**Kick-off: folding camera quadcopter**

Retail customers want a first camera drone for people aged 14 and over that goes into a jacket pocket and sends live pictures to a phone. We plan 200,000 a year, at US$12 ex works with battery.

Targets:
- Folded, with rotors on, it fits a box of 105 × 65 × 55 mm. It opens and folds by hand, without tools.
- Flying mass is 80 g at most.
- Electrical rating is 3.7 V and 19 W in flight, with 9 minutes (0.15 h) on a charge.
- Total thrust is at least 1.5 times the weight at 3.7 V.
- Control and video reach 30 m in the open.
- The user can aim the camera anywhere from level to 65° below, and it stays put in flight.
- It stands level on a table, with the camera clear of the surface at every angle.
- 10 N on the end of an open arm must not break anything.
- If a rotor is blocked, all power to the rotors stops within half a second.
- The battery is changed without tools and charges outside the craft from the 5 V micro-B lead we already pack. Battery safety is to IEC 62133-2.
- Our existing blade guards must fit. Each has a 1.0 mm pin, 2 mm long, that enters the arm from below, 8.9 mm inboard of the rotor axis.

Use is indoors and in calm, dry air, 0 to 40 °C.

We are a consumer-goods maker with our own assembly lines, a tool room and a plastics hall. Within a day's drive we have suppliers for sheet metal, castings, machined and turned parts, springs, rubber, printing in plastic and metal, converted films and foams, plating, circuit boards, motors and cells.

## Design

**What one cell can lift**

At the 80 g limit the craft weighs 0.785 N, so 1.5 times that over four rotors is 0.29 N each. I size for 0.30 N. The energy is 19 W × 0.15 h = 2.85 Wh, or 0.77 Ah at 3.7 V. An 800 mAh lithium polymer cell, 19 × 50 × 9 mm and 17 g, covers it narrowly.

Large rotors save power. Ideal hover power goes inversely with diameter, so a 45 mm rotor in place of 57 mm needs 1.27 times as much, and the flight drops to between seven and eight minutes. I take 57 mm.

The price settles the motors. Brushless ones would last longer, but each needs a three-phase driver. A coreless brushed motor, 7 × 20 mm, needs one transistor and a diode. At full throttle it draws 1.8 A, which at 0.74 N mm per ampere is 1.33 N mm against 1.4 rated. That is enough to drive the propeller directly, so there is no gear or second shaft in the arm. A full cell, at 4.2 V, would ask about 1.33 × (4.2 / 3.7)² = 1.7 N mm, over the rating, so the firmware must still get a cap on the duty, of 3.7 / 4.2 = 88% there. The motor's own two sintered bushes carry the rotor.

**Four arms in a pocket-sized box**

The rotors stand 111 mm apart in front, 118 mm behind, and 89 mm fore and aft. A fixed frame would be about 175 mm wide over the blades, so the arms must fold along the body.

With all four hinges at one height, the folded arms would lie side by side on each flank. Each is 7.8 mm wide, which would bring the folded width from 58 to about 73 mm, over the limit. I stack them instead. Measured toward the belly from the ends of the front propeller hubs, the front arms ride at 14.95 mm and the rear ones at 29.6 mm. The rear pair folds forward by 105°, then the front pair folds back by 109° on the crown's side of it.

The tight spot is the stowed rear propeller's hub, whose end lies at 20.25 mm. The front arm's root is therefore only 3.85 mm deep there, with its belly face at 18.8 mm. That leaves 1.45 mm, or 1.05 mm while the arm is lifted in its detent. The user has to turn the rear blades roughly along their arms before folding, and I accept that.

Each arm is a channel with a screwed and clipped cover. The channel ends in a sleeve for the motor, and the cover ends in the motor's cap, so the two trap the motor and hide its leads. The front covers carry legs 21.5 mm long and the rear ones short feet, all ending in one plane. Each cover also has the guard's socket, with a 1.0 mm bore 2.1 mm deep.

For 10 N at the rotor I estimate a section modulus of at least 12 mm³ near the root: 10 × 35.7 / 12 = 30 MPa, against about 40 for ABS. A rib inside the cover and a keel under the cover's screw keep that depth where the channel alone would be 2.65 mm deep.

**A hinge that holds itself open**

A lock lever on each arm would add pieces and something to forget. Instead, three lobes under the hub sit in notches of the upper shell, and a coil spring presses them in. Two active coils of 0.55 mm wire, 5 mm across, give 5.2 N/mm; squeezed from 5.6 to 3.9 mm, that is 8.8 N. Thrust tips the hub with 0.30 × 44.7 = 13.4 N mm. The spring resists with 8.8 N at 1.9 mm or more, about 17 N mm, so the arm stays level at 3.7 V. A full cell would tip it with 13.4 × (4.2 / 3.7)² = 17.3 N mm, so this too needs the cap on the duty. To fold, the hub climbs 0.4 mm on 33° flanks, at about 1 N on the pod. The walls of the arm's pocket are the hard stops. The wall that stops an open front arm is thickened and tied to the hinge boss.

The motor leads pass round the spring's cup with a slack loop, because folding takes up 7.5 mm. They end in keyed plugs.

**Battery, camera and boards in a 28 mm deep body**

A hatch in the belly would take the place of the video board and its cooling grille. The battery slides in from the tail instead, in a moulded tray that also keeps wires out of its path. Its case is 22.2 × 12.3 × 57.8 mm and leaves the cell 0.9 mm to swell. A sprung tongue with two wings catches behind the tail wall with an overlap of 0.8 mm, and I expect about 4 N to free it.

Four motors at their 2.5 A limit plus the electronics take up to 11 A. The cell gives 15 × 0.8 = 12 A. The blade connector has two 6 A blades a pole, also 12 A. A board in the case carries the cut-off and a 0.5 A charger with a micro-B socket.

A servo for the camera would cost money and mass, and the brief only asks that the user can aim it. The camera turns by hand on two moulded pins, held by O-rings squeezed from 1.0 to 0.75 mm. It travels 90°, from 14° above level to 76° below.

The flight board lies under the canopy and the video board behind the belly grille, so each radio gets its own wire antenna. The video one leaves through the grille. The flight board reads each motor's current at a shunt, limits it to 2.5 A, and stops all four when one stays at that limit for 0.3 s. The trip current must become 2.5 A times the duty, which isn't in the design yet, because a blocked motor draws less at low throttle. At a fifth of full duty it takes up to 5.5 × 0.2 = 1.1 A, which the fixed trip at 2.5 A misses. The trip there would be 0.5 A, and a turning motor stays under 1.8 × 0.2 = 0.36 A.

**Making 200,000**

At this volume a mould costs little per piece, and printing or machining could not meet the price. Shells, arms, covers, camera and battery housings are ABS with walls near 1.1 to 1.2 mm and draft on most of the deep faces. Handed arms get their own cavities. Only the tray and the battery lid need a slide. The propellers are polypropylene, which bends where ABS would crack. Foams, film and the camera window are die-cut. There are twelve 1.4 mm tapping screws: four in the arms, four for flight board and tray, and four at the hinges, which also close the shells.

**Getting it together**

The arms, camera, nose, boards and battery are made up first. The upper shell lies crown down and takes the button, flight board, tray, video board, nose panel and arms, all from above. Motor plugs and springs follow. The lower shell, with the camera in its cheeks, lies in front while its flex is plugged in, then closes. Hinge screws, propellers and battery come last. To change a motor, one takes out the battery, pulls off the propeller, and undoes four hinge screws, a plug and the arm's screw and clip.

**Against the memo**

- Folded size: met, at about 93 × 58 × 49 mm against 105 × 65 × 55, with the blades stowed along the arms. No tools are needed.
- Mass: met on estimate at 69 g. A tally by piece leans toward 72 g, still under 80.
- Rating and flight time: 0.8 × 3.7 / 19 = 0.156 h, or 9.3 minutes. That leaves 4% only if the cell gives its full charge, and the descent on a low cell must come out of it too, so the flight time is to be tested down to the landing. The draw in a hover, put at 4.7 × 3.7 = 17.4 W, is to be measured against the 19 W.
- Thrust: 4 × 0.30 / 0.68 = 1.8 times the weight, or 1.7 at 72 g. The 0.30 N is an estimate to be tested, and the margin shrinks as the cell empties.
- Reach of 30 m: to be tested.
- Camera range: met, 14° above level to 76° below, where level to 65° is asked. Its hold in flight is to be tested.
- Standing level: met. The camera clears the table by about 14 mm at its lowest, some 60° below level. The antenna's loop hangs lower, about 5 mm from the table, but it is a flexible wire.
- 10 N on an arm: to be tested. I put the front stop's limit at only about 12 N, and the hinge posts and rear stops are unproven; their stresses must be worked out before the moulds are cut.
- Blocked rotor: 0.3 s by design at the 2.5 A limit, to be tested, since it rests wholly on firmware. Below 2.5 / 5.5 = 45% duty a blocked motor draws less, and the need is missed until the trip current falls with the throttle. The test must cover idle and starting too.
- Battery change and micro-B charging: met by layout; the latch's 4 N is to be tested. IEC 62133-2 is to be tested too.
- Blade guards: the sockets suit the pin's place and length on all four arms. Bore and pin are both 1.0 mm, so the grip is to be tested.
- Dry use at 0 to 40 °C: to be tested, above all the cell at 0 °C.
- Price: not costed, so the US$12 stays open until parts and moulds are quoted. Brushed direct drive, the hand-set camera and mostly two-plate moulds serve it.

The price of those choices is brushes and plain bushes that wear. There is also no separate stop button, and the power button, whose long press cuts the motors, lies among the running blades. The pilot therefore needs a stop command on the control link, which cuts all four at once; it has yet to be added. At present a lost link or a low cell also cuts them, and at height the craft would drop on whoever is below. Before release the flight board must instead keep it level, bring it down at 1 m/s by the barometer, and cut the motors once it has landed. For a low cell this should start at 3.3 V, where the thrust is still about 1.7 × (3.3 / 3.7)² = 1.35 times the weight. That descent is to be tested, and with the link lost the stop command can't reach the craft, so the flight board must also cut the motors by itself when its inertial sensor shows that the craft has tipped over. The centre of mass lies an estimated 1.7 mm behind the middle of the rotors, so the rear pair works slightly harder.

design.py (build123d, millimetres) builds the pieces and their assembly, and ends with product, the parts list, where each made piece names the folder of its shop programs. Its other words: bodies: what moves as one, the first standing still; joins: how the copies of a body hold; joints: a tree, each at 0 in the pose drawn; after: joints that move first; holds_by: the pair that keeps a setting, or hand, or load; stops: copies that meet at the end of a range; followers: pushed along until they touch; springs: their two ends; cables: drawn only; order: each copy with the way it comes from, and how far; show: about six seconds of the product at work; comes_out: pulls right out; in_place: wound, tied or threaded where it sits; limbs: a latch, tab or flap that bends as part of its piece; yearly: how many are made in a year; spec: the ratings, loads, sizes and flows of such a product; turn: leaves its place by turning; drives: what moves each axis; balances: it walks, flies, swims or balances. Part 1 of 2:

FILE: design.py
"""Folding camera quadcopter, lying on its back: belly toward +z, nose toward -y, its right side toward +x."""
import functools
import math

from build123d import *


ADD, CUT, KEEP = Mode.ADD, Mode.SUBTRACT, Mode.INTERSECT
SIDES = (1, -1)  # right, left
WALL, SMALL_WALL = 1.1, 1.2  # of the shells, and of the small mouldings
DRAFT = 0.8
PLAY = 0.1

# Tapping screws 1.4 for plastics
SCREW_D, SCREW_HEAD_D, SCREW_HEAD_H = 1.4, 2.7, 1.16
PILOT_D, CLEAR_D, WELL_D, FRONT_WELL_D, BOSS_D = 1.1, 1.6, 3.1, 6.0, 3.4

# Body
BELLY, BELLY_SEAM, NOSE_SEAM, NOSE_SILL = 33.6, 32.5, 19.0, 12.4
WAIST, TAIL, CHIN, NOSE_DECK = 13.95, 38.0, -31.0, 20.9
PANEL_END, SIDE_SEAM, SEAM_GAP = -33.6, -6.7, 0.05
NOSE_PLAN = [(0, -42.6), (9.8, -42.0), (17.0, PANEL_END)]
PLAN = [*NOSE_PLAN, (18.4, -30.7), (19.7, -27.0), (19.7, -13.2), (WAIST, -7.2), (WAIST, TAIL)]
CROWN = [(-43, 10.8), (-34, 7.0), (-25, 5.8), (-8, 5.8), (14, 7.6), (39, 10.4)]  # y, z along the canopy
CROWN_HALF, CROWN_SLOPE = 9.5, 0.6
SHOULDER = {  # half outlines of the lower shell's front tub, by height
    NOSE_SEAM: [(18.3, CHIN), (19.7, -27), (19.7, -13.2), (WAIST, -7.2), (WAIST, -5)],
    19.7: [(18.1, CHIN), (19.6, -27), (19.6, -13.2), (13.93, -7.25), (13.93, -5)],
    23.0: [(15.5, -30.95), (15.7, -27), (15.6, -9.2), (13.88, -7.4), (13.88, -5)],
    31.0: [(15.1, -30.8), (15.1, -27), (14.6, -8.6), (13.75, -7.6), (13.75, -5)],
    BELLY: [(12.9, -30.75), (13.0, -27), (13.2, -8.6), (13.18, -7.6), (13.18, -5)],
}
SHOULDER_ROOM = {
    NOSE_SEAM: [(17.0, -29.9), (18.3, -26.8), (18.3, -13.6), (12.85, -7.9), (12.85, -4)],
    22.2: [(13.9, -29.85), (13.7, -26.8), (13.6, -9.6), (12.78, -8.1), (12.78, -4)],
    30.6: [(13.6, -29.7), (13.4, -26.8), (13.3, -9.5), (12.65, -8.3), (12.65, -4)],
    BELLY_SEAM: [(12.3, -28.0), (12.3, -26.8), (12.4, -9.5), (12.4, -8.4), (12.4, -4)],
}
DECK_PLAN = [(0, -41.0), (9.4, -40.5), (14.9, -32.2), (15.3, -30.7), (15.3, -29)]
CHIN_ROUND = 2.6
CHIN_NOTCH_HALF, CHIN_NOTCH_Y, CHIN_RAMP = 5.8, -26.4, (31.0, 27.2)
GROOVE_AT, GROOVE_D, GROOVE_Z = (15.6, -22.7), 2.4, 21.9
SCOOP_AT, SCOOP_D, SCOOP_Z = (19.4, -15.0), 9.6, 23.3
GRILLE_Y, GRILLE_PITCH, GRILLE_SLOT, GRILLE_COLUMNS, GRILLE_ROWS, GRILLE_RIB = (-20.8, 10.5), 1.8, 0.95, 10, 8, 1.0
PAD_Y, PAD_TOP, PORT_D = 19.4, 34.8, 3.2
PINHOLE_AT, BELLY_STEP_Y = (12.3, 17.6), 14.2
LUG_TOP, LUG_UNDER = 37.8, 27.8
LUG_PLAN = [(13.7, 22.0), (22.9, 27.7), (23.1, 32.8), (19.2, 36.0), (14.5, 37.5), (13.7, 37.6)]
TAIL_LIP = 39.6
LUG_FOOT = [(10.3, 19.0), (23.3, 27.4), (23.3, 33.0), (19.5, 36.3), (14.3, TAIL + 0.1), (10.3, TAIL_LIP)]
LUG_ROUNDS = {1: 1.0, 2: 4.0, 3: 8.0}  # corner, radius
TAIL_NOTCH = [(6.1, 29.6), (7.0, TAIL_LIP)]  # its right side, flaring aft
FINGER_HALF, FINGER_Y = 6.5, 32.5  # notch in the canopy, where a finger meets the thumb on the battery

# Nose panel
MESH = [(8.7, 17.6), (6.9, 13.2)]  # half width and height of the mesh's two edges
MESH_ROWS = [(17.0, 6), (15.4, 5), (13.8, 4)]
MESH_PITCH, MESH_SLOT = 2.9, (1.9, 0.75)
EYE_X, EYE_Z, EYE_D, EYE_FLOOR, LED_SEAT = 13.0, 15.65, 4.0, -34.2, -33.0
EYE_FLARE = 0.5
LED_D, LED_FLANGE_D, LED_H = 3.0, 3.8, 5.3  # T-1 lamp

# Arms: along x from the hinge, z = 0 on the side that rides on the upper shell
ARM_LENGTH, ARM_OFFSET, ARM_W, ARM_H, ARM_SEAM = 44.7, 1.3, 7.8, 5.2, 2.65
ARM_IN, ARM_OUT = ARM_OFFSET - ARM_W / 2, ARM_OFFSET + ARM_W / 2
ROOT_R, ROOT_END, HUB_H, POST_D, POST_PLAY = 4.0, 4.6, 1.2, 3.5, 0.2
CRANK_X = (30.5, 37.0)
FRONT = dict(name="Front", pivot=(15.5, -24.1), z=14.95, open=-25.3, fold=109, hand=-1, rise=0, root_h=3.85, screw_x=22.4, pod_z=-9.9)
REAR = dict(name="Rear", pivot=(17.3, 28.8), z=29.6, open=18.7, fold=105, hand=1, rise=2.5, root_h=ARM_H, screw_x=18.6, pod_z=-4.3)
COVER_STEP_X, COVER_SCREW_Z = (18.9, 11.6), ARM_SEAM + SMALL_WALL
# Detent: a coil spring presses three lobes under the hub into notches in the shell, open and folded. To leave them the arm lifts
#   on flanks of 33 degrees, at about 1 N on the pod. Seated, the spring holds it level and on its stop
SPRING_D, SPRING_WIRE, SPRING_COILS, SPRING_FREE, SPRING_FITTED = 5.0, 0.55, 2, 5.6, 3.9
CUP_D, CUP_BORE, CUP_FLOOR = 7.3, 5.3, 1.0
SPRING_TOP = CUP_FLOOR + SPRING_FITTED
LOBES, LOBE_R, LOBE_H = 3, (2.4, 3.8), 0.5
LOBE_AT, LOBE_TIP, LOBE_RUN = 30, 20, 14  # degrees: the first lobe from the arm's line, its tip's width, a flank's run
LIFT = LOBE_H - PLAY
HUB_PLAY = 0.25  # between the lifted hub and the lower shell
FRONT_POST_H, SPIGOT_H = 1.9, 0.4
STOP_BACKING = [(15.9, -33.5), (16.7, -33.5), (19.0, -27.0), (17.3, -27.0), (15.1, -31.0), (15.1, -32.0)]  # within the wall that stops an open front arm
# The arm itself is deep from its hub to the cover's edge; a rib within the cover and a keel carry that depth past the screw
DEEP_H, DEEP_END, SCREW_PAD = FRONT["root_h"], 9, 5.0
KEEL_W, KEEL_H, KEEL_X = 5.4, 1.3, (-8, -3, 3, 11)  # from the screw
LEAD_D, LEAD_GROOVE_W, LEAD_GRIP = 0.65, 1.1, 0.15  # AWG 28; the two lie one on the other, and the cover squeezes them by LEAD_GRIP
WIRE_D = 0.5  # AWG 32, for lamps, video board and radio
POD_H, POD_D, POD_END_D, COLLAR_D = 22.5, 9.45, 9.2, 9.8
POD_LIP = 0.6
POD_SLOT_W, POD_SLOT_H, POD_SLOT_ANGLES = 1.8, 4.9, (15, 105, -75)
HUMP_REACH, HUMP_W, HUMP_ROUND = 6.4, 4.2, 1.2
SOCKET_BACK, SOCKET_D, SOCKET_BORE, SOCKET_H = 8.9, 3.1, 1.0, 3.3
FOOT_D, FOOT_H = 4.2, 1.3
LEG_AT, LEG_ROOT, LEG_TIP = (1.1, 3.45), (5.0, 3.1), (4.0, 1.8)
CLIP_IN, CLIP_T, CLIP_W, CLIP_WINDOW, CLIP_CATCH, CLIP_H, BARB = 4.95, 1.05, 4.8, 2.2, 2.5, 3.7, 0.3
CLIP_FOOT, CLIP_GAP, CLIP_PLAY, CLIP_ROUND = 0.95, 0.3, 0.2, 0.9
STAND_Z = REAR["z"] + REAR["pod_z"] + POD_H + FOOT_H  # legs and feet end in one plane

# Coreless motor 720 and propeller
MOTOR_D, MOTOR_L, SHAFT_D, SHAFT_OUT = 7.0, 20.0, 1.0, 4.5
MOTOR_PRESS, SHAFT_PRESS = 0.1, 0.04  # the sleeve's three fingers spring; the hub is a solid ring
PROP_HUB_D, PROP_HUB_H, PROP_GAP, BLADE_Z, PROP_PITCH = 3.3, 5.15, 0.5, 2.8, 30
BLADE = [(1.0, 2.2, 1.4), (4, 4.7, 1.25), (7, 6.2, 1.15), (10, 7.2, 1.1), (13, 7.8, 1.05), (16, 8.0, 1.0), (19, 7.8, 1.0), (22, 7.1, 1.0),
         (24.2, 6.2, 0.95), (26, 5.0, 0.9), (27.5, 3.3, 0.85), (28.2, 1.9, 0.8), (28.5, 0.9, 0.75)]  # radius, chord, thickness
BLADE_STEEPEST, BLADE_EDGE = 0.5, 0.3  # the trailing edge is as fine as the mould fills
BLADE_BACK = [(0.94, 0.22), (0.72, 0.7), (0.3, 1), (-0.2, 0.97), (-0.6, 0.77)]  # the section's convex face: parts of the half chord, and of its rise
BLADE_ANGLE = {"Front right": -88, "Front left": -78, "Rear right": -23, "Rear left": 6}

# Camera: z along the line of sight, from its pivot
CAMERA_AT, CAMERA_UP, CAMERA_TILT = (0, -36.6, 27.8), 14, 90
CAMERA_SIZE, CAMERA_FACE = (17.3, 10.2), (13.2, 7.8)
CAMERA_BACK, CAMERA_SEAM, CAMERA_FRONT = -2.5, 1.1, 5.4
PIN_D, CHEEK_X, CHEEK_FRONT, CHEEK_TOP = 1.8, (9.3, 11.0), -40.3, 30.6
PIN_PLAY, PIN_BARB = 0.1, 0.6
CHEEK_SLIT = 1.0  # frees the jaw in front of each pin as a spring 7.7 long, and lets the core form its lip
FRICTION_CORD, FRICTION_GAP = 1.0, 0.75  # O-rings, squeezed by a quarter
CAMERA_ROUND = 1.0
STOP_RIB_X, STOP_RIB_REACH = (5.9, 7.2), 3.4
HOOK_X, HOOK_W, HOOK_CATCH = (3.0, 4.1), 2.6, 3.2
PANE, PANE_T, BEZEL_T = (10.7, 5.2), 0.5, 1.2
MODULE_W, MODULE_H, MODULE_Z, LENS_D = 5.5, 5.0, 0.1, 4.1
FLEX_W, FLEX_SLOT_Y = 9.5, -32.0  # for an 18-way socket of 0.5 pitch

CELL, CELL_TAPE_T = (19, 50, 9), 0.2
CELL_PLAY, CELL_SWELL = 0.5, 0.9  # a side; and a tenth of its thickness
CASE_HALF, CASE_Y, LID_Z = CELL[0] / 2 + CELL_PLAY + WALL, (-19.6, 38.2), 26.1
CASE_Z = (LID_Z - CELL_SWELL - CELL[2] - CELL_TAPE_T - WALL, LID_Z + WALL)
CASE_FLOOR, CELL_Y = CASE_Z[0] + WALL, CASE_Y[1] - 1.4 - CELL[1] / 2
CASE_CORNER, CASE_EDGE = 1.0, 0.6  # lead-ins on the nose
LID_TONGUE_Y, LID_PLAY, WELD_H = (-8, 30), 0.06, 0.3
GRIP_HALF, GRIP_H = 5.0, 0.9  # ridge for the finger
# Latch: two wings on the tongue stand behind the lower shell's tail wall; about 4 N on its tip free them
LATCH_HALF, LATCH_TIP_HALF, LATCH_Y, LATCH_Z, LATCH_FOOT = 5.5, 6.3, (19.5, 39.2), (29.1, 30.7), 2.0
WING_HALF, WING_L, LATCH_BARB, LATCH_PLAY, LATCH_SWING = 8.0, 3.0, 0.8, 0.2, 4.3
LATCH_RIBS, LATCH_RIB = (34.3, 36.0, 37.7), (7.0, 0.9, 0.5)
CATCH_Y = TAIL - SMALL_WALL
GUARD_BOARD, GUARD_BOARD_Y, CELL_PAD_X, CELL_PAD_UP = (19.4, 9.8), CASE_Y[0] + WALL + 1.7, 2.2, 2.4
GUARD_Z = CASE_FLOOR + GUARD_BOARD[1] / 2
USB, USB_OUT = (5.0, 2.6, 7.5), 1.0  # micro-B socket, and how far it stands past its board
CHARGE_LAMP_X, CHARGE_LAMP_UP, CELL_GUARD, CELL_GUARD_T = 7.2, 3.4, (6.4, 9.0), 0.125
TRAY_HALF, TRAY_Y, TRAY_TOP, TRAY_FOOT_X = (12.45, 12.85), (CASE_Y[0] - WALL, CATCH_Y - PLAY), 28.8, (6.0, 9.9)
TRAY_FLOOR_END, TRAY_SKIRT, TRAY_PLAY, TRAY_DRAFT, TRAY_TAPER, TRAY_CORNER = 14.0, CASE_Z[0] - 0.4, 0.12, 0.52, 0.15, (0.6, 0.85)
LATCH_SLOT_HALF, FENCE_T = WING_HALF + 0.2, 1.05
# Blade connector, 4 ways at 2.0, two for each pole: the sockets' forks grip the blades from both sides, so nothing presses on solder or latch.
BLADE_PINS, PIN_HOLE_D = (-3, -1, 1, 3), 0.9
SOCKET_SIZE, CONTACT_Z, CONTACT_BLADE, CONTACT_DEPTH = (8.6, 5.0, 5.0), 18.8, (0.6, 4.0, 3.2), 2.8
CONTACT_FACE = GUARD_BOARD_Y - SOCKET_SIZE[1] - 0.2
CONTACT_Y = CONTACT_FACE - CONTACT_DEPTH / 2

# Boards
BOARD_T = 0.8
FLIGHT_HALF, FLIGHT_Y, FLIGHT_Z = 9.9, (-38.5, 19.0), 12.4  # its parts face the canopy, its sockets the belly
FLIGHT_BACK = FLIGHT_Z + BOARD_T
FLIGHT_SCREW_X, FLIGHT_SCREW_Y = 7.9, (-22.6, 16.5)
PAD_HOLE_D, RADIO_PAD, RADIO_ANCHOR = 0.7, (0, 17.6), (0, 28.5, 11.3)
# Keyed wire-to-board connectors of 1.25 pitch (PicoBlade sizes): upright for the motors, lying under the nose deck for lamps and video board
PLUG_PITCH, PLUG_HOLE_D, PLUG_BODY, PLUG_OUT = 1.25, 0.6, (3.2, 4.2), 1.2
MOTOR_ROW, NOSE_ROW = -27.0, -30.9
MOTOR_SOCKET_X, LAMP_SOCKET_X = {"Front": 7.2, "Rear": 2.4}, 5.4
BAROMETER_AT, FOAM_W, FOAM_T, FOAM_GAP, FOAM_HOLE_D = (-6.0, -3.0), 6.4, 2.0, 1.4, 3.4
BUTTON_Y, BUTTON_D, BUTTON_PEG_Y, BUTTON_TAB_Z, PEG_D, SWITCH_H = -12.0, 6.0, -26.0, (7.5, 8.7), 1.6, 1.6
BUTTON_GAP, SWITCH_TRAVEL, BUTTON_SUNK = 0.4, 0.15, 0.4
VIDEO_HALF, VIDEO_Y, TAPE_T = 10.0, (-23.0, 10.5), 0.5
VIDEO_Z = TRAY_TOP + TAPE_T
VIDEO_PADS = {"video +": (8.7, -18.4), "video data": (8.7, -20.1), "video -": (8.7, -21.8), "antenna": (GRILLE_PITCH * (GRILLE_COLUMNS - 1) / 2, 9.0)}
VIDEO_PEGS = [(-8.0, -12.5), (-4.0, 8.4)]
FLEX_SOCKET_Y = -19.4


# ---------------------------------------------------------------- sketches and features

def polygon(points):
    return Face(Wire.make_polygon([(x, y, 0) for x, y in points]))


def whole(half):
    """A symmetric outline from its right half, front to rear."""
    return [*half, *[(-x, y) for x, y in reversed(half) if x]]


def handed(points, side):
    return [(side * x, y) for x, y in points][::side]


def oblong(xs, ys):
    (x0, x1), (y0, y1) = sorted(xs), sorted(ys)
    return [(x0, y0), (x1, y0), (x1, y1), (x0, y1)]


def about(centre, size):
    return (centre - size / 2, centre + size / 2)


def inset(points, by):
    """The anticlockwise outline with each side moved inward."""
    moved = []
    for before, here, after in zip(points[-1:] + points[:-1], points, points[1:] + points[:1]):
        a, b = ((Vector(q) - Vector(p)).normalized() for p, q in ((before, here), (here, after)))
        shift = Vector(-a.Y - b.Y, a.X + b.X) * (by / (1 + a.dot(b)))
        moved.append((here[0] + shift.X, here[1] + shift.Y))
    return moved


def turned(point, angle, origin=(0, 0)):
    c, s = math.cos(math.radians(angle)), math.sin(math.radians(angle))
    return (origin[0] + c * point[0] - s * point[1], origin[1] + s * point[0] + c * point[1])


def lean(height, draft=DRAFT):
    return abs(height) * math.tan(math.radians(draft))


def smaller(size, by):
    return (size[0] - 2 * by, size[1] - 2 * by)


def eased(points, rounds):
    """An outline with some of its corners rounded."""
    face = polygon(points)
    for corner, radius in rounds.items():
        face = face.fillet_2d(radius, [face.vertices().sort_by_distance(points[corner])[0]])
    return face


def rounded(size, radius, at=(0, 0), z=0):
    face = polygon(oblong(about(at[0], size[0]), about(at[1], size[1])))
    return face.fillet_2d(radius, face.vertices()).moved(Pos(0, 0, z))


def layers(levels, mode=ADD, plane=Plane.XY):
    """A ruled loft through outlines, given by height."""
    return loft([plane.offset(z) * polygon(points) for z, points in levels.items()], ruled=True, mode=mode)


def prism(points, z0, z1, draft=0, mode=ADD, plane=Plane.XY):
    """An outline on z0, drawn to z1; it narrows on the way by the draft."""
    if draft:
        return layers({z0: points, z1: inset(points, lean(z1 - z0, draft))}, mode, plane)
    return extrude(plane.offset(z0) * polygon(points), z1 - z0, dir=plane.z_dir, mode=mode)


def block(xs, ys, zs, draft=0, mode=ADD):
    return prism(oblong(xs, ys), *zs, draft, mode)


def across(sketch, xs, mode=ADD):
    """A side view (y, z), drawn from one x to another."""
    face = sketch if isinstance(sketch, Face) else polygon(sketch)
    return extrude(Plane.YZ.offset(xs[0]) * face, xs[1] - xs[0], dir=(1, 0, 0), mode=mode)


def along(sketch, ys, mode=ADD):
    """A front view (x, z), drawn from one y to another."""
    face = sketch if isinstance(sketch, Face) else polygon(sketch)
    return extrude(Plane.XZ.offset(-ys[0]) * face, ys[1] - ys[0], dir=(0, 1, 0), mode=mode)


def spun(profile, at=(0, 0), mode=ADD, plane=Plane.XY):
    """A profile (r, z), revolved about the plane's normal through a point."""
    origin = plane.from_local_coords(at)
    return revolve(Plane(origin, plane.x_dir, -plane.y_dir) * polygon(profile), Axis(origin, plane.z_dir), mode=mode)


def post(at, d, z0, z1, draft=0, mode=ADD, plane=Plane.XY):
    """A round boss or hole of d on z0; it narrows toward z1 by the draft."""
    return spun([(0, z0), (d / 2, z0), (d / 2 - lean(z1 - z0, draft), z1), (0, z1)], at, mode, plane)


def pilot(at, z0, z1):
    """A cored hole for a tapping screw, with its lead-in on z0."""
    step = math.copysign(0.2, z1 - z0)
    spun([(0, z0), (PILOT_D / 2 + 0.2, z0), (PILOT_D / 2, z0 + step), (PILOT_D / 2 - 0.035, z1), (0, z1)], at, CUT)


FORWARD = Plane(origin=(0, 0, 0), x_dir=(1, 0, 0), z_dir=(0, -1, 0))  # sketches in x and z; heights count toward the nose


# ---------------------------------------------------------------- where the arms lie

def heading(arm, folded=0):
    return arm["open"] - arm["hand"] * arm["fold"] * folded


def on_arm(arm, point, folded=0):
    """Where a point of the right arm lies in the body's plan."""
    return turned((point[0], arm["hand"] * point[1]), heading(arm, folded), arm["pivot"])


def pocket(arm):
    """The right arm's swing in plan; its two long sides are the stops."""
    gap = 0.01
    open_side = [on_arm(arm, p) for p in ((-5, 3.0), (-1.6, 4.7), (3.0, ARM_OUT + gap), (24, ARM_OUT + gap))]
    shut_side = [on_arm(arm, p, 1) for p in ((24, ARM_IN - gap), (4.4, ARM_IN - gap), (3.0, -5.5))]
    return (open_side + [on_arm(arm, (30, ARM_OFFSET), 0.5)] + shut_side)[::-arm["hand"]]


def cam_tooth(place, radii, angles, z, mode):
    """A lobe or notch of the detent, between two angles at its tip; z is its root. Its flanks are radial, like a screw's."""
    levels = {}
    for height, more, wider in ((z - LOBE_H, 0, 0), (z - LOBE_H / 2, LOBE_RUN / 2, 0.03), (z, LOBE_RUN, 0.06)):
        arc = [angles[0] - more + (angles[1] - angles[0] + 2 * more) * k / 2 for k in range(3)]
        inner, outer = ([(*place(turned((r, 0), angle)), height) for angle in arc] for r in (radii[0] - wider, radii[1] + wider))
        levels[height] = Face(Wire([Edge.make_line(inner[0], outer[0]), Edge.make_three_point_arc(*outer), Edge.make_line(outer[2], inner[2]), Edge.make_three_point_arc(*inner[::-1])]))
    loft(list(levels.values()), ruled=True, mode=mode)


def hinge_seat(arm, side):
    """The hinge post on its deck. In each notch one flank holds the arm open, and the other holds it folded, by the next lobe."""
    deck, r, step = arm["z"] - PLAY, POST_D / 2, 360 / LOBES
    top = arm["z"] + (FRONT_POST_H if arm is FRONT else SPRING_TOP + SPIGOT_H)
    tip = r - lean(top - deck, 0.55)
    spun([(0, deck), (r, deck), (tip, top - 0.3), (tip - 0.3, top), (0, top)], (side * arm["pivot"][0], arm["pivot"][1]))
    half = LOBE_TIP / 2 - LOBE_RUN * PLAY / LOBE_H + 0.1
    for k in range(LOBES):
        at = LOBE_AT + k * step
        cam_tooth(lambda p: handed([on_arm(arm, p)], side)[0], (LOBE_R[0] - 0.15, LOBE_R[1] + 0.15), (at - half, at + step - arm["fold"] + half), deck, CUT)


# ---------------------------------------------------------------- body

def canopy(wall=0):
    """The upper shell's skin, or with a wall the room inside it."""
    with BuildPart() as skin:
        plan = inset(whole(PLAN), wall)
        layers({4: inset(plan, lean(NOSE_SEAM - 4)), 34: inset(plan, -lean(34 - NOSE_SEAM))})
        half, reach = CROWN_HALF - 0.3 * wall, 24
        flank = (reach - half) * CROWN_SLOPE
        layers({-y: whole([(half, z + 1.04 * wall), (reach, z + 1.04 * wall + flank), (reach, 36)]) for y, z in CROWN}, KEEP, FORWARD)
        across([(TAIL - wall + 1, CASE_Z[0] + 2.2), (TAIL - wall - 5.4, 4), (TAIL + 1, 4)], (-reach, reach), CUT)  # the tail falls away to the crown
    return skin.part


def side_seam(z):
    return SIDE_SEAM + lean(z - NOSE_SEAM, 1.2)


SEAM = [(-50, NOSE_SILL), (PANEL_END, NOSE_SILL), (PANEL_END + 0.12, NOSE_SEAM), (side_seam(NOSE_SEAM), NOSE_SEAM), (side_seam(BELLY_SEAM), BELLY_SEAM), (50, BELLY_SEAM)]


def battery_mouth(mode, end=TAIL + 3):
    """The opening in the tail wall, with its lead-in."""
    half, sill = CASE_HALF + 0.15, CASE_Z[0] - PLAY
    prism(whole([(half, TAIL - 3), (half, TAIL - 0.4), (half + 0.8, TAIL + 0.4), (half + 0.8, end)]), sill, 34, -DRAFT, mode)
    across([(TAIL - 0.9, sill), (TAIL - 0.3, sill - 0.6), (end, sill - 0.6), (end, sill)], about(0, 2 * half), mode)


def finger_notch(mode):
    block(about(0, 2 * FINGER_HALF), (FINGER_Y, TAIL + 3), (CASE_Z[0] - PLAY, 4), -DRAFT, mode)


@functools.cache
def make_upper_shell():
    skin = canopy()
    with BuildPart() as inner:
        for side in SIDES:
            post((side * FRONT["pivot"][0], FRONT["pivot"][1]), FRONT_WELL_D + 3.1, 4, FRONT["z"] - PLAY, DRAFT)
            prism(handed(STOP_BACKING, side), 9, NOSE_SEAM, DRAFT)  # thickens the open stop and ties it to the hinge's boss
            for y in FLIGHT_SCREW_Y:
                post((side * FLIGHT_SCREW_X, y), BOSS_D + 0.2, 4, FLIGHT_Z, DRAFT)
            block((side * (FINGER_HALF - 0.3), side * (FINGER_HALF + 1.2)), (FINGER_Y - 1.2, TAIL), (6, CASE_Z[0] - PLAY), DRAFT)
            block((side * (FINGER_HALF + 0.01), side * (FINGER_HALF + 1.2)), (FLIGHT_Y[1] + 0.6, FINGER_Y), (6, CASE_Z[0] - PLAY), DRAFT)  # battery rail
            for y, top in ((-3, FLIGHT_BACK), (TRAY_FLOOR_END - 3, FLIGHT_BACK), (FINGER_Y, TRAY_SKIRT)):
                block((side * (FLIGHT_HALF + 0.2), side * 15), about(y, 1.15), (6, top), DRAFT)  # board guide and tray ledge
        block(about(0, 2 * FINGER_HALF), (FINGER_Y - 1.2, FINGER_Y + 0.3), (6, CASE_Z[0] - PLAY), DRAFT)
        post(RADIO_ANCHOR[:2], 4.2, 6, RADIO_ANCHOR[2], DRAFT)
        post(BAROMETER_AT, FOAM_HOLE_D + 2.5, 4, FLIGHT_Z - FOAM_GAP, 0.6)  # cup over the barometer
        post(BAROMETER_AT, FOAM_HOLE_D, FLIGHT_Z - FOAM_GAP, 4, 0.6, CUT)
        post((0, BUTTON_PEG_Y), BOSS_D, 4, BUTTON_TAB_Z[0])
        post((0, BUTTON_PEG_Y), PEG_D - PLAY, 4, BUTTON_TAB_Z[1] + 1.2)
    with BuildPart() as shell:
        add(skin)
        add(canopy(WALL).cut(inner.part), mode=CUT)
        across([*SEAM, (50, 40), (-50, 40)], (-30, 30), CUT)
        battery_mouth(CUT)
        finger_notch(CUT)
        for side in SIDES:
            rear_deck = REAR["z"] - PLAY
            lug = [(13.3, 21.3), *LUG_FOOT[1:4], (13.3, TAIL)]
            prism(handed(lug, side), LUG_UNDER, rear_deck)
            prism(handed([(13.3, 21.3), (15.6, 22.7), (15.6, 24.0), (13.3, 24.0)], side), rear_deck, BELLY_SEAM)  # stop, folded
            prism(handed([(12.5, 30), (17, 30), (17, 35.6), (12.5, 36.9)], side), rear_deck, BELLY, mode=CUT)
            prism(handed([(13.3, 36.7), (16.9, 35.7), (17.3, 33.9), (20.3, 35.0), (20.3, 35.6), LUG_FOOT[3], (13.3, TAIL)], side), rear_deck, BELLY_SEAM)  # stop, open
            prism(handed(pocket(REAR), side), rear_deck, BELLY, mode=CUT)
            prism(handed(pocket(FRONT), side), FRONT["z"] - PLAY, NOSE_SEAM + 0.01, -0.55, CUT)
            for arm in (FRONT, REAR):
                hinge_seat(arm, side)
            pilot((side * REAR["pivot"][0], REAR["pivot"][1]), REAR_POST_TOP, REAR_POST_TOP - 4.6)
            front = (side * FRONT["pivot"][0], FRONT["pivot"][1])
            post(front, FRONT_WELL_D, 4, FRONT_SCREW_Z, DRAFT, CUT)  # screw well
            post(front, CLEAR_D + 0.08, FRONT_SCREW_Z, NOSE_SEAM, 0.6, CUT)
            for y in FLIGHT_SCREW_Y:
                pilot((side * FLIGHT_SCREW_X, y), FLIGHT_Z, FLIGHT_Z - 3.7)
        post((0, BUTTON_Y), BUTTON_D + 0.5, 4, 7.2, mode=CUT)
    return shell.part


FRONT_SCREW_Z = FRONT["z"] - PLAY - LOBE_H - 1.0
REAR_POST_TOP = REAR["z"] + SPRING_TOP + SPIGOT_H
REAR_SCREW_Z = REAR_POST_TOP + 1.0
FRONT_CEILING, LUG_CEILING = (arm["z"] + arm["root_h"] + LIFT + HUB_PLAY for arm in (FRONT, REAR))
LUG_POCKET = [(13.0, 25.6), (14.9, 24.0), (15.0, 20.0), (26, 24), on_arm(REAR, (11, ARM_OUT + 0.02)), on_arm(REAR, (3, ARM_OUT + 0.02)), (13.0, 33.0)]


def rounded_side(ys, zs, radius):
    """A side view whose upper front corner is round."""
    face = polygon(oblong(ys, zs))
    return face.fillet_2d(radius, [face.vertices().group_by(Axis.Y)[-1].sort_by(Axis.X)[0]])


def on_camera(point, tilt=0):
    """Where a point (y, z) of the camera lies in the body's side view."""
    return turned(point, 90 + CAMERA_UP - tilt, CAMERA_AT[1:])


def stop_rib():
    """Side view of the rib behind the camera: its front stops the camera looking ahead, its top looking down."""
    y, z = on_camera((CAMERA_ROUND - CAMERA_SIZE[1] / 2, CAMERA_BACK + CAMERA_ROUND))
    front, top = y + CAMERA_ROUND + 0.01, [on_camera((reach, CAMERA_BACK - 0.01), CAMERA_TILT) for reach in (CAMERA_SIZE[1] / 2 + 0.6, STOP_RIB_REACH)]
    return [(front - 0.04, NOSE_DECK - 0.5), (top[0][0], NOSE_DECK - 0.5), *top, (front, z + 0.6)]


def belly_room():
    """The room inside the lower shell's front tub and nose deck."""
    with BuildPart() as room:
        layers({z: whole(half) for z, half in SHOULDER_ROOM.items()})
        across([(-32, CHIN_RAMP[1] - 2.8), (CHIN_NOTCH_Y + WALL, CHIN_RAMP[0] - 0.6), (CHIN_NOTCH_Y + WALL + 0.1, 35), (-32, 35)],
               about(0, 2 * (CHIN_NOTCH_HALF + WALL)), CUT)
        prism(whole([(0, -40.5), (8.8, -40.1), (14.3, -32.4), (15.0, -29.0)]), NOSE_SEAM, NOSE_DECK - WALL)
    return room.part


def cheek_slits(mode):
    y, z = CAMERA_AT[1:]
    front, flare = y - (PIN_D + PIN_PLAY) / 2, lean(z - NOSE_SEAM, 0.55)
    for side in SIDES:
        xs = (side * CHEEK_X[0] - side * 0.3, side * (CHEEK_X[1] + 0.3))
        layers({NOSE_SEAM - 0.1: oblong(about(sum(xs) / 2, abs(xs[1] - xs[0]) + 2 * flare), (front - flare, front + CHEEK_SLIT + flare)), z: oblong(xs, (front, front + CHEEK_SLIT))}, mode)


def notch_side(y):
    """How far the tail notch's wall stands from the middle."""
    (x0, y0), (x1, y1) = TAIL_NOTCH
    return x0 + (x1 - x0) * (y - y0) / (y1 - y0)


def tail_notch(mode):
    prism(whole([TAIL_NOTCH[0], (notch_side(TAIL_LIP + 1), TAIL_LIP + 1)]), CASE_Z[1], BELLY, -0.55, mode)


def antenna_funnel(mode):
    spun([(0, BELLY_SEAM), (1.05, BELLY_SEAM), (GRILLE_SLOT / 2 + 0.05, BELLY_SEAM + 0.5), (0, BELLY_SEAM + 0.5)], VIDEO_PADS["antenna"], mode)


@functools.cache
def make_lower_shell():
    with BuildPart() as bosses:  # for the front hinge screws
        for side in SIDES:
            post((side * FRONT["pivot"][0], FRONT["pivot"][1]), CUP_D + 0.4, BELLY, NOSE_SEAM - 1, DRAFT)
    with BuildPart() as cheeks:
        for side in SIDES:
            xs = (side * CHEEK_X[0], side * (CHEEK_X[1] + 0.1))
            block(xs, (CHEEK_FRONT, CHIN + 1), (NOSE_SEAM + 0.5, CHEEK_TOP), 0.6)
        across(rounded_side((CHEEK_FRONT - 0.01, 0), (0, CHEEK_TOP + 0.01), 1.8), (-20, 20), KEEP)
        post(CAMERA_AT[1:], PIN_D + PIN_PLAY, -20, 20, mode=CUT, plane=Plane.YZ)
        y, z = CAMERA_AT[1:]
        lip, back = y - PIN_D / 2 + PIN_BARB, y + (PIN_D + PIN_PLAY) / 2
        across([(lip, z), (back, z), (back, z + 1), (y + 1.4, CHEEK_TOP + 0.1), (y - 1.4, CHEEK_TOP + 0.1), (lip, z + 1)], (-20, 20), CUT)
        along(whole([(CHEEK_X[0], CHEEK_TOP - 1.6), (CHEEK_X[0] + 0.6, CHEEK_TOP + 0.1)]), (CHEEK_FRONT - 1, y + 2.6), CUT)  # lead-in for the O-rings
    with BuildPart() as shell:
        # front tub and nose deck
        layers({z: whole(half) for z, half in SHOULDER.items()})
        across(rounded_side((CHIN - 0.01, 0), (0, BELLY + 0.01), CHIN_ROUND), (-25, 25), KEEP)
        rim = whole([*NOSE_PLAN, PLAN[3], (18.4, -29)])
        layers({NOSE_SEAM: rim, NOSE_SEAM + 0.4: inset(rim, 0.03), NOSE_DECK: whole(DECK_PLAN)})
        add(cheeks.part)
        for side in SIDES:
            across(stop_rib(), (side * STOP_RIB_X[0], side * STOP_RIB_X[1])[::side])
        add(belly_room().cut(bosses.part), mode=CUT)
        cheek_slits(CUT)
        across([(side_seam(NOSE_SEAM - 1) - SEAM_GAP, NOSE_SEAM - 1), (0, NOSE_SEAM - 1), (0, BELLY_SEAM), (side_seam(BELLY_SEAM) - SEAM_GAP, BELLY_SEAM)], (-25, 25), CUT)
        # belly plate
        edge, start = WAIST + lean(BELLY_SEAM - NOSE_SEAM), side_seam(BELLY_SEAM) - SEAM_GAP
        layers({BELLY_SEAM: whole([(edge, start), (edge, BELLY_STEP_Y)]), BELLY_SEAM + 0.3: whole([(edge - 0.03, start), (edge - 0.03, BELLY_STEP_Y)]),
                BELLY: whole([(13.2, start), (13.2, BELLY_STEP_Y)])})
        prism(whole([(edge, BELLY_STEP_Y), (edge, TAIL), LUG_FOOT[-1]]), BELLY_SEAM, BELLY)
        layers({BELLY: oblong(about(0, 11.4), about(PAD_Y, 10)), PAD_TOP: oblong(about(0, 9.4), about(PAD_Y + 0.3, 6.6))})
        block(about(0, 8), about(PAD_Y, 5.6), (BELLY_SEAM, PAD_TOP - WALL), mode=CUT)
        post((0, PAD_Y), PORT_D, BELLY_SEAM, PAD_TOP, mode=CUT)
        # tail notch: its sides hold the battery down, and the tail wall beside it is the catch for the latch's wings
        notch_y, over_latch = TAIL_NOTCH[0][1], LATCH_Z[1] + 0.2
        wall = lambda y0, y1: [(notch_side(y0) - 0.2, y0), (notch_side(y0) + WALL, y0), (notch_side(y1) + WALL, y1), (notch_side(y1) - 0.2, y1)]
        block(about(0, 2 * notch_side(notch_y)), (notch_y - WALL, notch_y + 0.2), (BELLY_SEAM, over_latch))
        for side in SIDES:
            prism(handed(wall(notch_y - WALL, TAIL_LIP), side), BELLY_SEAM, over_latch)
            prism(handed(wall(notch_y, CATCH_Y - WING_L - 0.6), side), over_latch, CASE_Z[1] + 0.15, DRAFT)
            block((side * LATCH_SLOT_HALF, side * (CASE_HALF + 0.1)), (CATCH_Y, TAIL), (BELLY_SEAM, CASE_Z[1] + 0.15), DRAFT)
            catch = LATCH_Z[1] - LATCH_BARB
            across([(CATCH_Y, BELLY_SEAM), (CATCH_Y, catch), (CATCH_Y + 0.6, catch), (TAIL, catch + 0.4), (TAIL, BELLY_SEAM)], (side * (notch_side(CATCH_Y) - 0.2), side * (LATCH_SLOT_HALF + 0.3))[::side])
        tail_notch(CUT)
        for side in SIDES:
            # rear hinge lug with its screw well
            pivot = (side * REAR["pivot"][0], REAR["pivot"][1])
            outlines = ((BELLY_SEAM, LUG_FOOT), (BELLY, LUG_FOOT), (LUG_TOP, LUG_PLAN))
            loft([Plane.XY.offset(z) * eased([(side * x, y) for x, y in plan], LUG_ROUNDS) for z, plan in outlines], ruled=True)
            prism(handed(LUG_POCKET, side), BELLY_SEAM, LUG_CEILING, mode=CUT)
            prism(handed([(14.6, 24.2), (21.8, 28.4), (21.7, 32.2), (18.6, 34.8), (14.8, 36.2)], side), BELLY_SEAM, LUG_TOP - WALL, DRAFT, CUT)
            post(pivot, SPRING_D + 0.2, LUG_TOP - 0.5, REAR["z"] + SPRING_TOP, 0.6)
            post(pivot, POST_D + 0.25, REAR["z"] + SPRING_TOP, REAR_POST_TOP, 15, CUT)  # takes the post's end as a spigot
            post(pivot, WELL_D + 0.05, LUG_TOP, REAR_SCREW_Z, 0.6, CUT)
            post(pivot, CLEAR_D, BELLY_SEAM - 1, REAR_SCREW_Z, mode=CUT)
            post((side * PINHOLE_AT[0], PINHOLE_AT[1]), 1.0, BELLY_SEAM, BELLY, mode=CUT)
            lip = edge - WALL - PLAY  # locating lip with its lead-in; it ties the plate to the tub
            along(handed([(lip - 1.2, BELLY_SEAM), (lip - 1.2, BELLY_SEAM - 1.5), (lip - 0.5, BELLY_SEAM - 1.5), (lip, BELLY_SEAM - 0.7), (lip, BELLY_SEAM)], side), (SIDE_SEAM - 2, 12))
            # front hinge boss, and the shoulder's groove and scoop
            pivot = (side * FRONT["pivot"][0], FRONT["pivot"][1])
            seat, end, r = FRONT["z"] + SPRING_TOP, FRONT["z"] + FRONT_POST_H, POST_D / 2
            prism(handed(pocket(FRONT), side), NOSE_SEAM - 0.1, FRONT_CEILING, mode=CUT)
            post(pivot, SPRING_D + 0.2, NOSE_SEAM, seat, mode=CUT)
            spun([(0, seat), (r, seat), (r - 0.03, end + 0.4), (r - 0.4, end), (0, end)], pivot)  # the spring sleeves it to the post
            pilot(pivot, end, GROOVE_Z - 0.9)
            post((side * GROOVE_AT[0], GROOVE_AT[1]), GROOVE_D, GROOVE_Z, BELLY, -DRAFT, CUT)
            post((side * SCOOP_AT[0], SCOOP_AT[1]), SCOOP_D, SCOOP_Z, BELLY, -DRAFT, CUT)
        # chin notch, and the slot for the camera's flex
        layers({CHIN_RAMP[1]: oblong(about(0, 2 * CHIN_NOTCH_HALF - 0.2), (CHIN - 0.5, CHIN - 0.05)),
                CHIN_RAMP[0]: oblong(about(0, 2 * CHIN_NOTCH_HALF - 0.1), (CHIN - 0.5, CHIN_NOTCH_Y - 0.1)),
                BELLY + 0.1: oblong(about(0, 2 * CHIN_NOTCH_HALF), (CHIN - 0.5, CHIN_NOTCH_Y))}, CUT)
        block(about(0, FLEX_W + 1), about(FLEX_SLOT_Y, 1.4), (NOSE_SEAM, NOSE_DECK + 0.1), mode=CUT)
        # grille
        middle, length = sum(GRILLE_Y) / 2, GRILLE_Y[1] - GRILLE_Y[0]
        row = (length + GRILLE_RIB) / GRILLE_ROWS
        with Locations((0, middle, BELLY)):
            with GridLocations(GRILLE_PITCH, 0, GRILLE_COLUMNS, 1):
                Box(GRILLE_SLOT, length, 0.5, mode=CUT)
            with GridLocations(GRILLE_PITCH, row, GRILLE_COLUMNS, GRILLE_ROWS):
                Box(GRILLE_SLOT, row - GRILLE_RIB, 3 * WALL, mode=CUT)
        antenna_funnel(CUT)
    return shell.part


PANEL_Z = (NOSE_SILL + 0.03, NOSE_SEAM - 0.03)
PANEL_BACK = [(0, -40.7), (9.0, -40.6), (15.3, PANEL_END - 0.03)]
PANEL_LIP_W = 8
PANEL_LIPS = (((PANEL_Z[1] - 1, NOSE_DECK - WALL - PLAY), -40.2), ((PANEL_Z[0] + 1, NOSE_SILL - 0.7), -41.05))  # heights, front face


def make_nose_panel():
    face = [*NOSE_PLAN[:2], (NOSE_PLAN[2][0] - 0.05, PANEL_END - 0.03)]
    outline = [*face, *PANEL_BACK[::-1]]
    outline = [*outline, *[(-x, y) for x, y in reversed(outline) if x]]
    with BuildPart() as panel:
        for side in SIDES:  # lamp holder
            prism(handed([(10.1, -40.4), (15.48, -34.4), (15.45, LED_SEAT), (10.25, LED_SEAT)], side), *PANEL_Z)
        prism(oblong(about(0, 40), about(EYE_Z, 6.3)), -LED_SEAT, 43, -DRAFT, KEEP, FORWARD)
        prism(outline, *PANEL_Z)
        for zs, y in PANEL_LIPS:  # behind the rims of both shells
            block(about(0, PANEL_LIP_W), (-41.5, y + 1), (zs[0], PANEL_Z[zs[1] > zs[0]]))
            block(about(0, PANEL_LIP_W), (y, y + 1), zs)
        for side in SIDES:
            eyes = [(-EYE_FLOOR, 0, EYE_D / 2 - 0.1), (1.3 - EYE_FLOOR, EYE_FLARE, EYE_D / 2), (43, EYE_FLARE, EYE_D / 2 + 0.1)]
            loft([FORWARD.offset(y) * Pos(side * (EYE_X + flare), EYE_Z) * Face(Wire([Edge.make_ellipse(r + flare, r)])) for y, flare, r in eyes], ruled=True, mode=CUT)
            post((side * EYE_X, EYE_Z), LED_D + PLAY, -LED_SEAT - 0.1, 43, mode=CUT, plane=FORWARD)
        along(whole(MESH[::-1]), (-43, -41.95), CUT)
        for z, count in MESH_ROWS:
            with Locations((0, -41.4, z)):
                with GridLocations(MESH_PITCH, 0, count, 1):
                    Box(MESH_SLOT[0], 2.4, MESH_SLOT[1], mode=CUT)
    return panel.part


def make_power_button():
    top, tip, (z0, z1) = CROWN[2][1] + BUTTON_SUNK, FLIGHT_Z - SWITCH_H - BUTTON_GAP, BUTTON_TAB_Z
    with BuildPart() as button:
        spun([(0, top), (BUTTON_D / 2 - 0.4, top), (BUTTON_D / 2, top + 0.4), (BUTTON_D / 2, z0), (BUTTON_D / 2 + 0.7, z0), (BUTTON_D / 2 + 0.7, z1),
              (BUTTON_D / 2 - WALL, z1), (BUTTON_D / 2 - SMALL_WALL, top + SMALL_WALL), (0.85, top + SMALL_WALL), (0.75, tip), (0, tip)], (0, BUTTON_Y))
        block(about(0, 2.4), (BUTTON_PEG_Y, BUTTON_Y - BUTTON_D / 2), BUTTON_TAB_Z)  # spring tab
        post((0, BUTTON_PEG_Y), 3.8, z0, z1 + 1)
        post((0, BUTTON_PEG_Y), PEG_D, z0, z1 + 1, mode=CUT)
    return button.part


def battery_tunnel():
    with BuildPart() as tunnel:
        prism(oblong(about(0, 2 * (CASE_HALF + TRAY_PLAY)), (CASE_Z[0] - PLAY, CASE_Z[1] + PLAY)), -CASE_Y[0], -TRAY_Y[1] - 9, -TRAY_DRAFT, plane=FORWARD)
    return tunnel.part


def contact_notch(mode):
    """Lets the tray down over the blades, and the battery's socket through its front wall."""
    block(about(0, SOCKET_SIZE[0] + 0.6), (TRAY_Y[0] - 1, CONTACT_FACE + CONTACT_BLADE[1] + 0.5), (FLIGHT_BACK - 0.1, CONTACT_Z + SOCKET_SIZE[2] / 2 + 0.3), 0.55, mode)


def latch_slot(mode):
    block(about(0, 2 * LATCH_SLOT_HALF), (LATCH_Y[0] - 0.5, TRAY_Y[1] + 1), (CASE_Z[1], BELLY), -0.55, mode)


def make_battery_tray():
    """A sleeve that guides the battery from the tail to its socket, and keeps every lead out of its way: those of the rear motors lie on its roof, behind two fences."""
    front, rear = TRAY_Y
    with BuildPart() as tray:
        plan = lambda side, end, corner: whole([(TRAY_HALF[0] - side - corner, front + end), (TRAY_HALF[0] - side, front + end + corner), (TRAY_HALF[1] - side, rear - end)])
        layers({FLIGHT_BACK: plan(TRAY_TAPER, 0, TRAY_CORNER[0]), TRAY_TOP: plan(0, TRAY_TAPER, TRAY_CORNER[1])})
        block(about(0, 30), (TRAY_FLOOR_END, rear + 1), (FLIGHT_BACK, TRAY_SKIRT), mode=CUT)
        for side in SIDES:
            block((side * TRAY_FOOT_X[0], side * TRAY_FOOT_X[1]), (FLIGHT_SCREW_Y[0] - 2, front + 0.5), (FLIGHT_BACK, FLIGHT_BACK + SMALL_WALL))  # foot
            post((side * FLIGHT_SCREW_X, FLIGHT_SCREW_Y[0]), CLEAR_D, FLIGHT_BACK, FLIGHT_BACK + SMALL_WALL, mode=CUT)
            block((side * LATCH_SLOT_HALF, side * (LATCH_SLOT_HALF + FENCE_T + 0.05)), (LATCH_Y[0] - 4, rear - TRAY_TAPER), (TRAY_TOP, BELLY_SEAM - PLAY), 0.55)
        for at in VIDEO_PEGS:
            top = VIDEO_Z + BOARD_T + 0.5
            spun([(0, TRAY_TOP), (PEG_D / 2 - PLAY, TRAY_TOP), (PEG_D / 2 - PLAY, top - 0.3), (PEG_D / 2 - PLAY - 0.3, top), (0, top)], at)
        add(battery_tunnel(), mode=CUT)
        contact_notch(CUT)
        latch_slot(CUT)
        post(VIDEO_PADS["antenna"], 2.4, CASE_Z[1], TRAY_TOP, mode=CUT)  # clears the antenna's joint
    return tray.part


# ---------------------------------------------------------------- arms

def band(arm, xs, zs):
    """A strip of the arm's side view between two heights; a rear arm's follows the crank in two arcs."""
    if not arm["rise"] or xs[1] <= CRANK_X[0]:
        return polygon(oblong(xs, zs))
    runs = []
    for z in zs:
        start, knee, end = Vector(CRANK_X[0], z), Vector(sum(CRANK_X) / 2, z + arm["rise"] / 2), Vector(CRANK_X[1], z + arm["rise"])
        runs.append([Edge.make_line((xs[0], z), start), Edge.make_tangent_arc(start, (1, 0), knee), Edge.make_tangent_arc(end, (-1, 0), knee), Edge.make_line(end, (xs[1], end.Y))])
    ends = [Edge.make_line((x, zs[0] + up), (x, zs[1] + up)) for x, up in zip(xs, (0, arm["rise"]))]
    return Face(Wire(runs[0] + runs[1] + ends))


def beam(arm, x0, zs, outer):
    """The arm's bar from x0 to the pod, with round edges on its outer side (0 or -1)."""
    with BuildPart() as bar:
        along(band(arm, (x0, ARM_LENGTH), zs), (ARM_IN, ARM_OUT))
        level = lambda x: zs[outer] + arm["rise"] * min(max((x - CRANK_X[0]) / (CRANK_X[1] - CRANK_X[0]), 0), 1)
        fillet([e for e in bar.edges() if abs(e.center().Y - ARM_OFFSET) > 1 and abs((e @ 0.5).Z - level((e @ 0.5).X)) < 0.5], 0.5)
    return bar.part


POD = (ARM_LENGTH, ARM_OFFSET)

CHANNEL = (ARM_IN + SMALL_WALL, ARM_OUT - SMALL_WALL)
LEAD_GROOVE = (CHANNEL[1] - LEAD_GROOVE_W, CHANNEL[1])
LEAD_MOUTH = [(2.6, CHANNEL[1]), (2.6, 6), (-6, 6), (-6, -5.2), (-3, -5.2), (0, 0), (2.6, 2)]


def cover_edge(arm, shift=0):
    """The plan of the arm from its hinge to where the cover comes down to the seam."""
    xs = COVER_STEP_X if arm is FRONT else (DEEP_END, DEEP_END)
    return [(ROOT_END - 1, ARM_IN), (xs[0] + shift, ARM_IN), (xs[1] + shift, ARM_OUT), (ROOT_END - 1, ARM_OUT)]


def pod_slots(z_end, way, angles, inner):
    """The cooling slots at one end of a pod."""
    with BuildPart() as slots:
        for angle in angles:
            outline = oblong((inner, COLLAR_D / 2 + 0.3), about(0, POD_SLOT_W))
            prism([turned(p, angle, POD) for p in outline], z_end - way * 0.1, z_end + way * POD_SLOT_H, 1.5)
    return slots.part


def sleeve_slots(arm):
    return pod_slots(arm["pod_z"], 1, POD_SLOT_ANGLES, MOTOR_D / 2 - 1)


def cap_slots(arm):
    return pod_slots(arm["pod_z"] + POD_H, -1, POD_SLOT_ANGLES if arm["rise"] else POD_SLOT_ANGLES[::2], MOTOR_D / 2 - 0.45)


def leg_lobe(z0, z1):
    """The swelling of a front pod under its leg."""
    at, shrink = (POD[0] + LEG_AT[0], POD[1] + LEG_AT[1] - 0.15), 2 * lean(z1 - z0)
    loft([rounded((5.6, 4.0), 1.8, at, z0), rounded((5.6 - shrink, 4.0 - shrink), 1.8 - shrink / 2, at, z1)], ruled=True)


def arm_coring(arm, mode):
    """A slot from the crown's side keeps the walls of the deep part even."""
    block((ROOT_END + 0.8, arm["screw_x"] - SCREW_PAD / 2 - WALL), about(ARM_OFFSET / 2, SMALL_WALL), (-KEEL_H, DEEP_H - WALL), 0.55, mode)


def arm_body(arm):
    """The arm's channel with hinge root, motor sleeve and clip."""
    low, seam, rise = arm["pod_z"], ARM_SEAM + arm["rise"], arm["rise"]
    bar, slots = beam(arm, ROOT_END, (0, ARM_SEAM), 0), sleeve_slots(arm)
    screw = (arm["screw_x"], ARM_OFFSET)
    with BuildPart() as body:
        # hinge root, open on one side for the motor's leads
        post((0, 0), 2 * ROOT_R, 0, arm["root_h"], 1)
        prism([(0.5, 0.1 - ROOT_R), (3.2, 0.3 - ROOT_R), (4.3, ARM_IN), (ROOT_END, ARM_IN), (ROOT_END, ARM_OUT), (3.4, ARM_OUT), (-1.2, 3.7)], 0, arm["root_h"], 1)
        add(bar)
        block((ROOT_END - 1, ROOT_END), (ARM_IN + 0.05, ARM_OUT - 0.05), (0, ARM_SEAM))
        prism(cover_edge(arm, -PLAY), ARM_SEAM, DEEP_H, 1)
        block((ROOT_END, screw[0] - SCREW_PAD / 2 - PLAY), (CHANNEL[0] + PLAY, LEAD_GROOVE[0]), (ARM_SEAM, DEEP_H))  # rib within the cover
        prism(LEAD_MOUTH, HUB_H, ARM_H + 0.1, -1, CUT)
        block((2, screw[0]), LEAD_GROOVE, (WALL, ARM_H + 0.1), -0.55, CUT)
        along(band(arm, (screw[0] + 2, ARM_LENGTH), (WALL, ARM_SEAM + 0.1)), CHANNEL, CUT)
        block((screw[0], screw[0] + 2), LEAD_GROOVE, (ARM_SEAM - 2 * LEAD_D + LEAD_GRIP, ARM_SEAM), mode=CUT)  # ledge on which the cover grips the leads
        # spring cup, bore and detent lobes
        post((0, 0), CUP_D, HUB_H, arm["root_h"], 0.55)
        post((0, 0), CUP_BORE, CUP_FLOOR, ARM_H + 0.1, -0.55, CUT)
        bore = (POST_D + POST_PLAY) / 2
        spun([(0, 0), (bore + 0.3, 0), (bore, 0.3), (bore, CUP_FLOOR), (0, CUP_FLOOR)], mode=CUT)
        for k in range(LOBES):
            cam_tooth(lambda p: p, LOBE_R, about(LOBE_AT + k * 360 / LOBES, LOBE_TIP), 0, ADD)
        # keel, and the boss for the cover's screw
        xs = [screw[0] + x for x in KEEL_X]
        layers({0: oblong((xs[0], xs[3]), about(ARM_OFFSET, KEEL_W)), -KEEL_H: oblong(xs[1:3], about(ARM_OFFSET, KEEL_W - 0.8))})
        arm_coring(arm, CUT)
        post(screw, 3.8, 0, -1.6, 20)
        pilot(screw, ARM_SEAM, -0.7)
        # motor sleeve
        spun([(0, low), (POD_END_D / 2 - 0.7, low), (POD_END_D / 2, low + 0.7), (POD_D / 2, rise), (COLLAR_D / 2 - 0.05, rise), (COLLAR_D / 2, seam), (0, seam)], POD)
        if not rise:
            leg_lobe(seam, rise)
        seat, floor, lip = (MOTOR_D - MOTOR_PRESS) / 2, low + POD_LIP, MOTOR_D / 2 - 0.7
        spun([(0, low), (lip, low), (lip, floor), (seat, floor), (seat, floor + 2), (seat + 0.08, floor + 2.6), (seat + 0.18, seam - 0.3), (seat + 0.43, seam), (0, seam)], POD, CUT)
        add(slots, mode=CUT)
        # loop that catches the cap's barb; its legs spring from the foot of the collar
        clip = (ARM_LENGTH + CLIP_IN, ARM_LENGTH + CLIP_IN + CLIP_T)
        block((clip[0] - CLIP_GAP, clip[0]), about(ARM_OFFSET, CLIP_W), (rise + CLIP_FOOT, seam), mode=CUT)
        for side in SIDES:
            ys = (ARM_OFFSET + side * CLIP_WINDOW / 2, ARM_OFFSET + side * CLIP_W / 2)
            block((ARM_LENGTH + 3.9, clip[1]), ys, (rise + CLIP_FOOT, rise))
            block(clip, ys, (rise + CLIP_FOOT, seam))
            block(clip, ys, (seam, seam + CLIP_CATCH + 0.2), 0.55)
        across(eased(oblong(about(ARM_OFFSET, CLIP_W), (seam + CLIP_CATCH, seam + CLIP_H)), {2: CLIP_ROUND, 3: CLIP_ROUND}), clip)
        along([(clip[0], seam + CLIP_H - 0.5), (clip[0] + 0.35, seam + CLIP_H), (clip[0], seam + CLIP_H)], about(ARM_OFFSET, CLIP_W), CUT)
    return body.part


def arm_cover(arm):
    """The arm's lid with the motor cap, the hump for the leads, the guard socket, and a leg or foot."""
    top, seam, deck = arm["pod_z"] + POD_H, ARM_SEAM + arm["rise"], ARM_H + arm["rise"]
    start = ROOT_END + PLAY
    bar, slots = beam(arm, start, (ARM_SEAM, ARM_H), -1), cap_slots(arm)
    screw, socket = (arm["screw_x"], ARM_OFFSET), (ARM_LENGTH - SOCKET_BACK, ARM_OFFSET)
    with BuildPart() as hump:
        size, at, shrink = (HUMP_REACH - 1, HUMP_W), (ARM_LENGTH - (HUMP_REACH + 1) / 2, ARM_OFFSET), lean(top - deck + SMALL_WALL)
        loft([rounded(size, HUMP_ROUND + shrink, at, deck - SMALL_WALL), rounded(smaller(size, shrink), HUMP_ROUND, at, top)], ruled=True)
        fillet(hump.edges().group_by(Axis.Z)[-1], HUMP_ROUND - 0.4)
    with BuildPart() as cover:
        add(bar)
        along(band(arm, (start, ARM_LENGTH), (ARM_SEAM - 0.1, ARM_H - SMALL_WALL)), CHANNEL, CUT)
        if arm["rise"]:  # a lid on the arm's deep root
            prism(cover_edge(arm), ARM_SEAM, ARM_H - SMALL_WALL, mode=CUT)
        else:  # where it swings under the shoulder, only a tongue shuts the leads' groove
            prism(cover_edge(arm), ARM_SEAM, ARM_H, mode=CUT)
            block((start, COVER_STEP_X[0] - 2), (LEAD_GROOVE[0] + 0.07, LEAD_GROOVE[1]), (ARM_SEAM, DEEP_H))
            block((COVER_STEP_X[1] + 2.3, COVER_STEP_X[0] - 2), (LEAD_GROOVE[0] + 0.07, LEAD_GROOVE[1]), (DEEP_H, ARM_H - 0.5))
        block(about(screw[0], SCREW_PAD), CHANNEL, (ARM_SEAM, ARM_H - 0.5))
        post(screw, WELL_D, ARM_H, COVER_SCREW_Z, mode=CUT)
        post(screw, CLEAR_D, ARM_SEAM, ARM_H, mode=CUT)
        # motor cap
        spun([(0, seam), (COLLAR_D / 2, seam), (COLLAR_D / 2, seam + 1.6), (POD_D / 2, seam + 2.0), (POD_END_D / 2, top - 0.3), (POD_END_D / 2 - 0.3, top), (0, top)], POD)
        add(hump)
        post(socket, SOCKET_D, deck - 0.9, deck + SOCKET_H, DRAFT)
        post(socket, SOCKET_BORE, deck + SOCKET_H, deck + 1.2, mode=CUT)
        if arm["rise"]:
            spun([(0, top), (FOOT_D / 2, top), (FOOT_D / 2, top + FOOT_H - 0.4), (FOOT_D / 2 - 0.4, top + FOOT_H), (0, top + FOOT_H)], POD)
        else:
            leg_lobe(seam, top)
            at = (POD[0] + LEG_AT[0], POD[1] + LEG_AT[1])
            loft([rounded(LEG_ROOT, 1.4, at, top - 0.5), rounded(LEG_TIP, 0.7, at, STAND_Z - arm["z"])], ruled=True)
        ceiling, can_end = top - SMALL_WALL, arm["pod_z"] + POD_LIP + MOTOR_L + 2 * PLAY
        spun([(0, seam), (MOTOR_D / 2 + 0.4, seam), (MOTOR_D / 2 + 0.14, seam + 0.3), (MOTOR_D / 2 + 0.02, ceiling), (0, ceiling)], POD, CUT)
        block((ARM_LENGTH - HUMP_REACH + SMALL_WALL, ARM_LENGTH - 2), about(ARM_OFFSET, HUMP_W - 2 * WALL), (seam, ceiling), DRAFT, CUT)
        post(POD, 2.0, ceiling, can_end)  # holds the can down
        add(slots, mode=CUT)
        x, catch = ARM_LENGTH + CLIP_IN + BARB, seam + CLIP_CATCH - CLIP_PLAY
        along([(ARM_LENGTH + 4.2, catch - 1.6), (x - 0.5, catch - 1.6), (x, catch - 0.4), (x, catch), (ARM_LENGTH + 4.2, catch)], about(ARM_OFFSET, CLIP_WINDOW - 0.4))
    return cover.part


def other_hand(part):
    with BuildPart() as mirrored:
        add(part)
        mirror(about=Plane.XZ, mode=Mode.REPLACE)
    return mirrored.part


@functools.cache
def make_front_left_arm():
    return arm_body(FRONT)
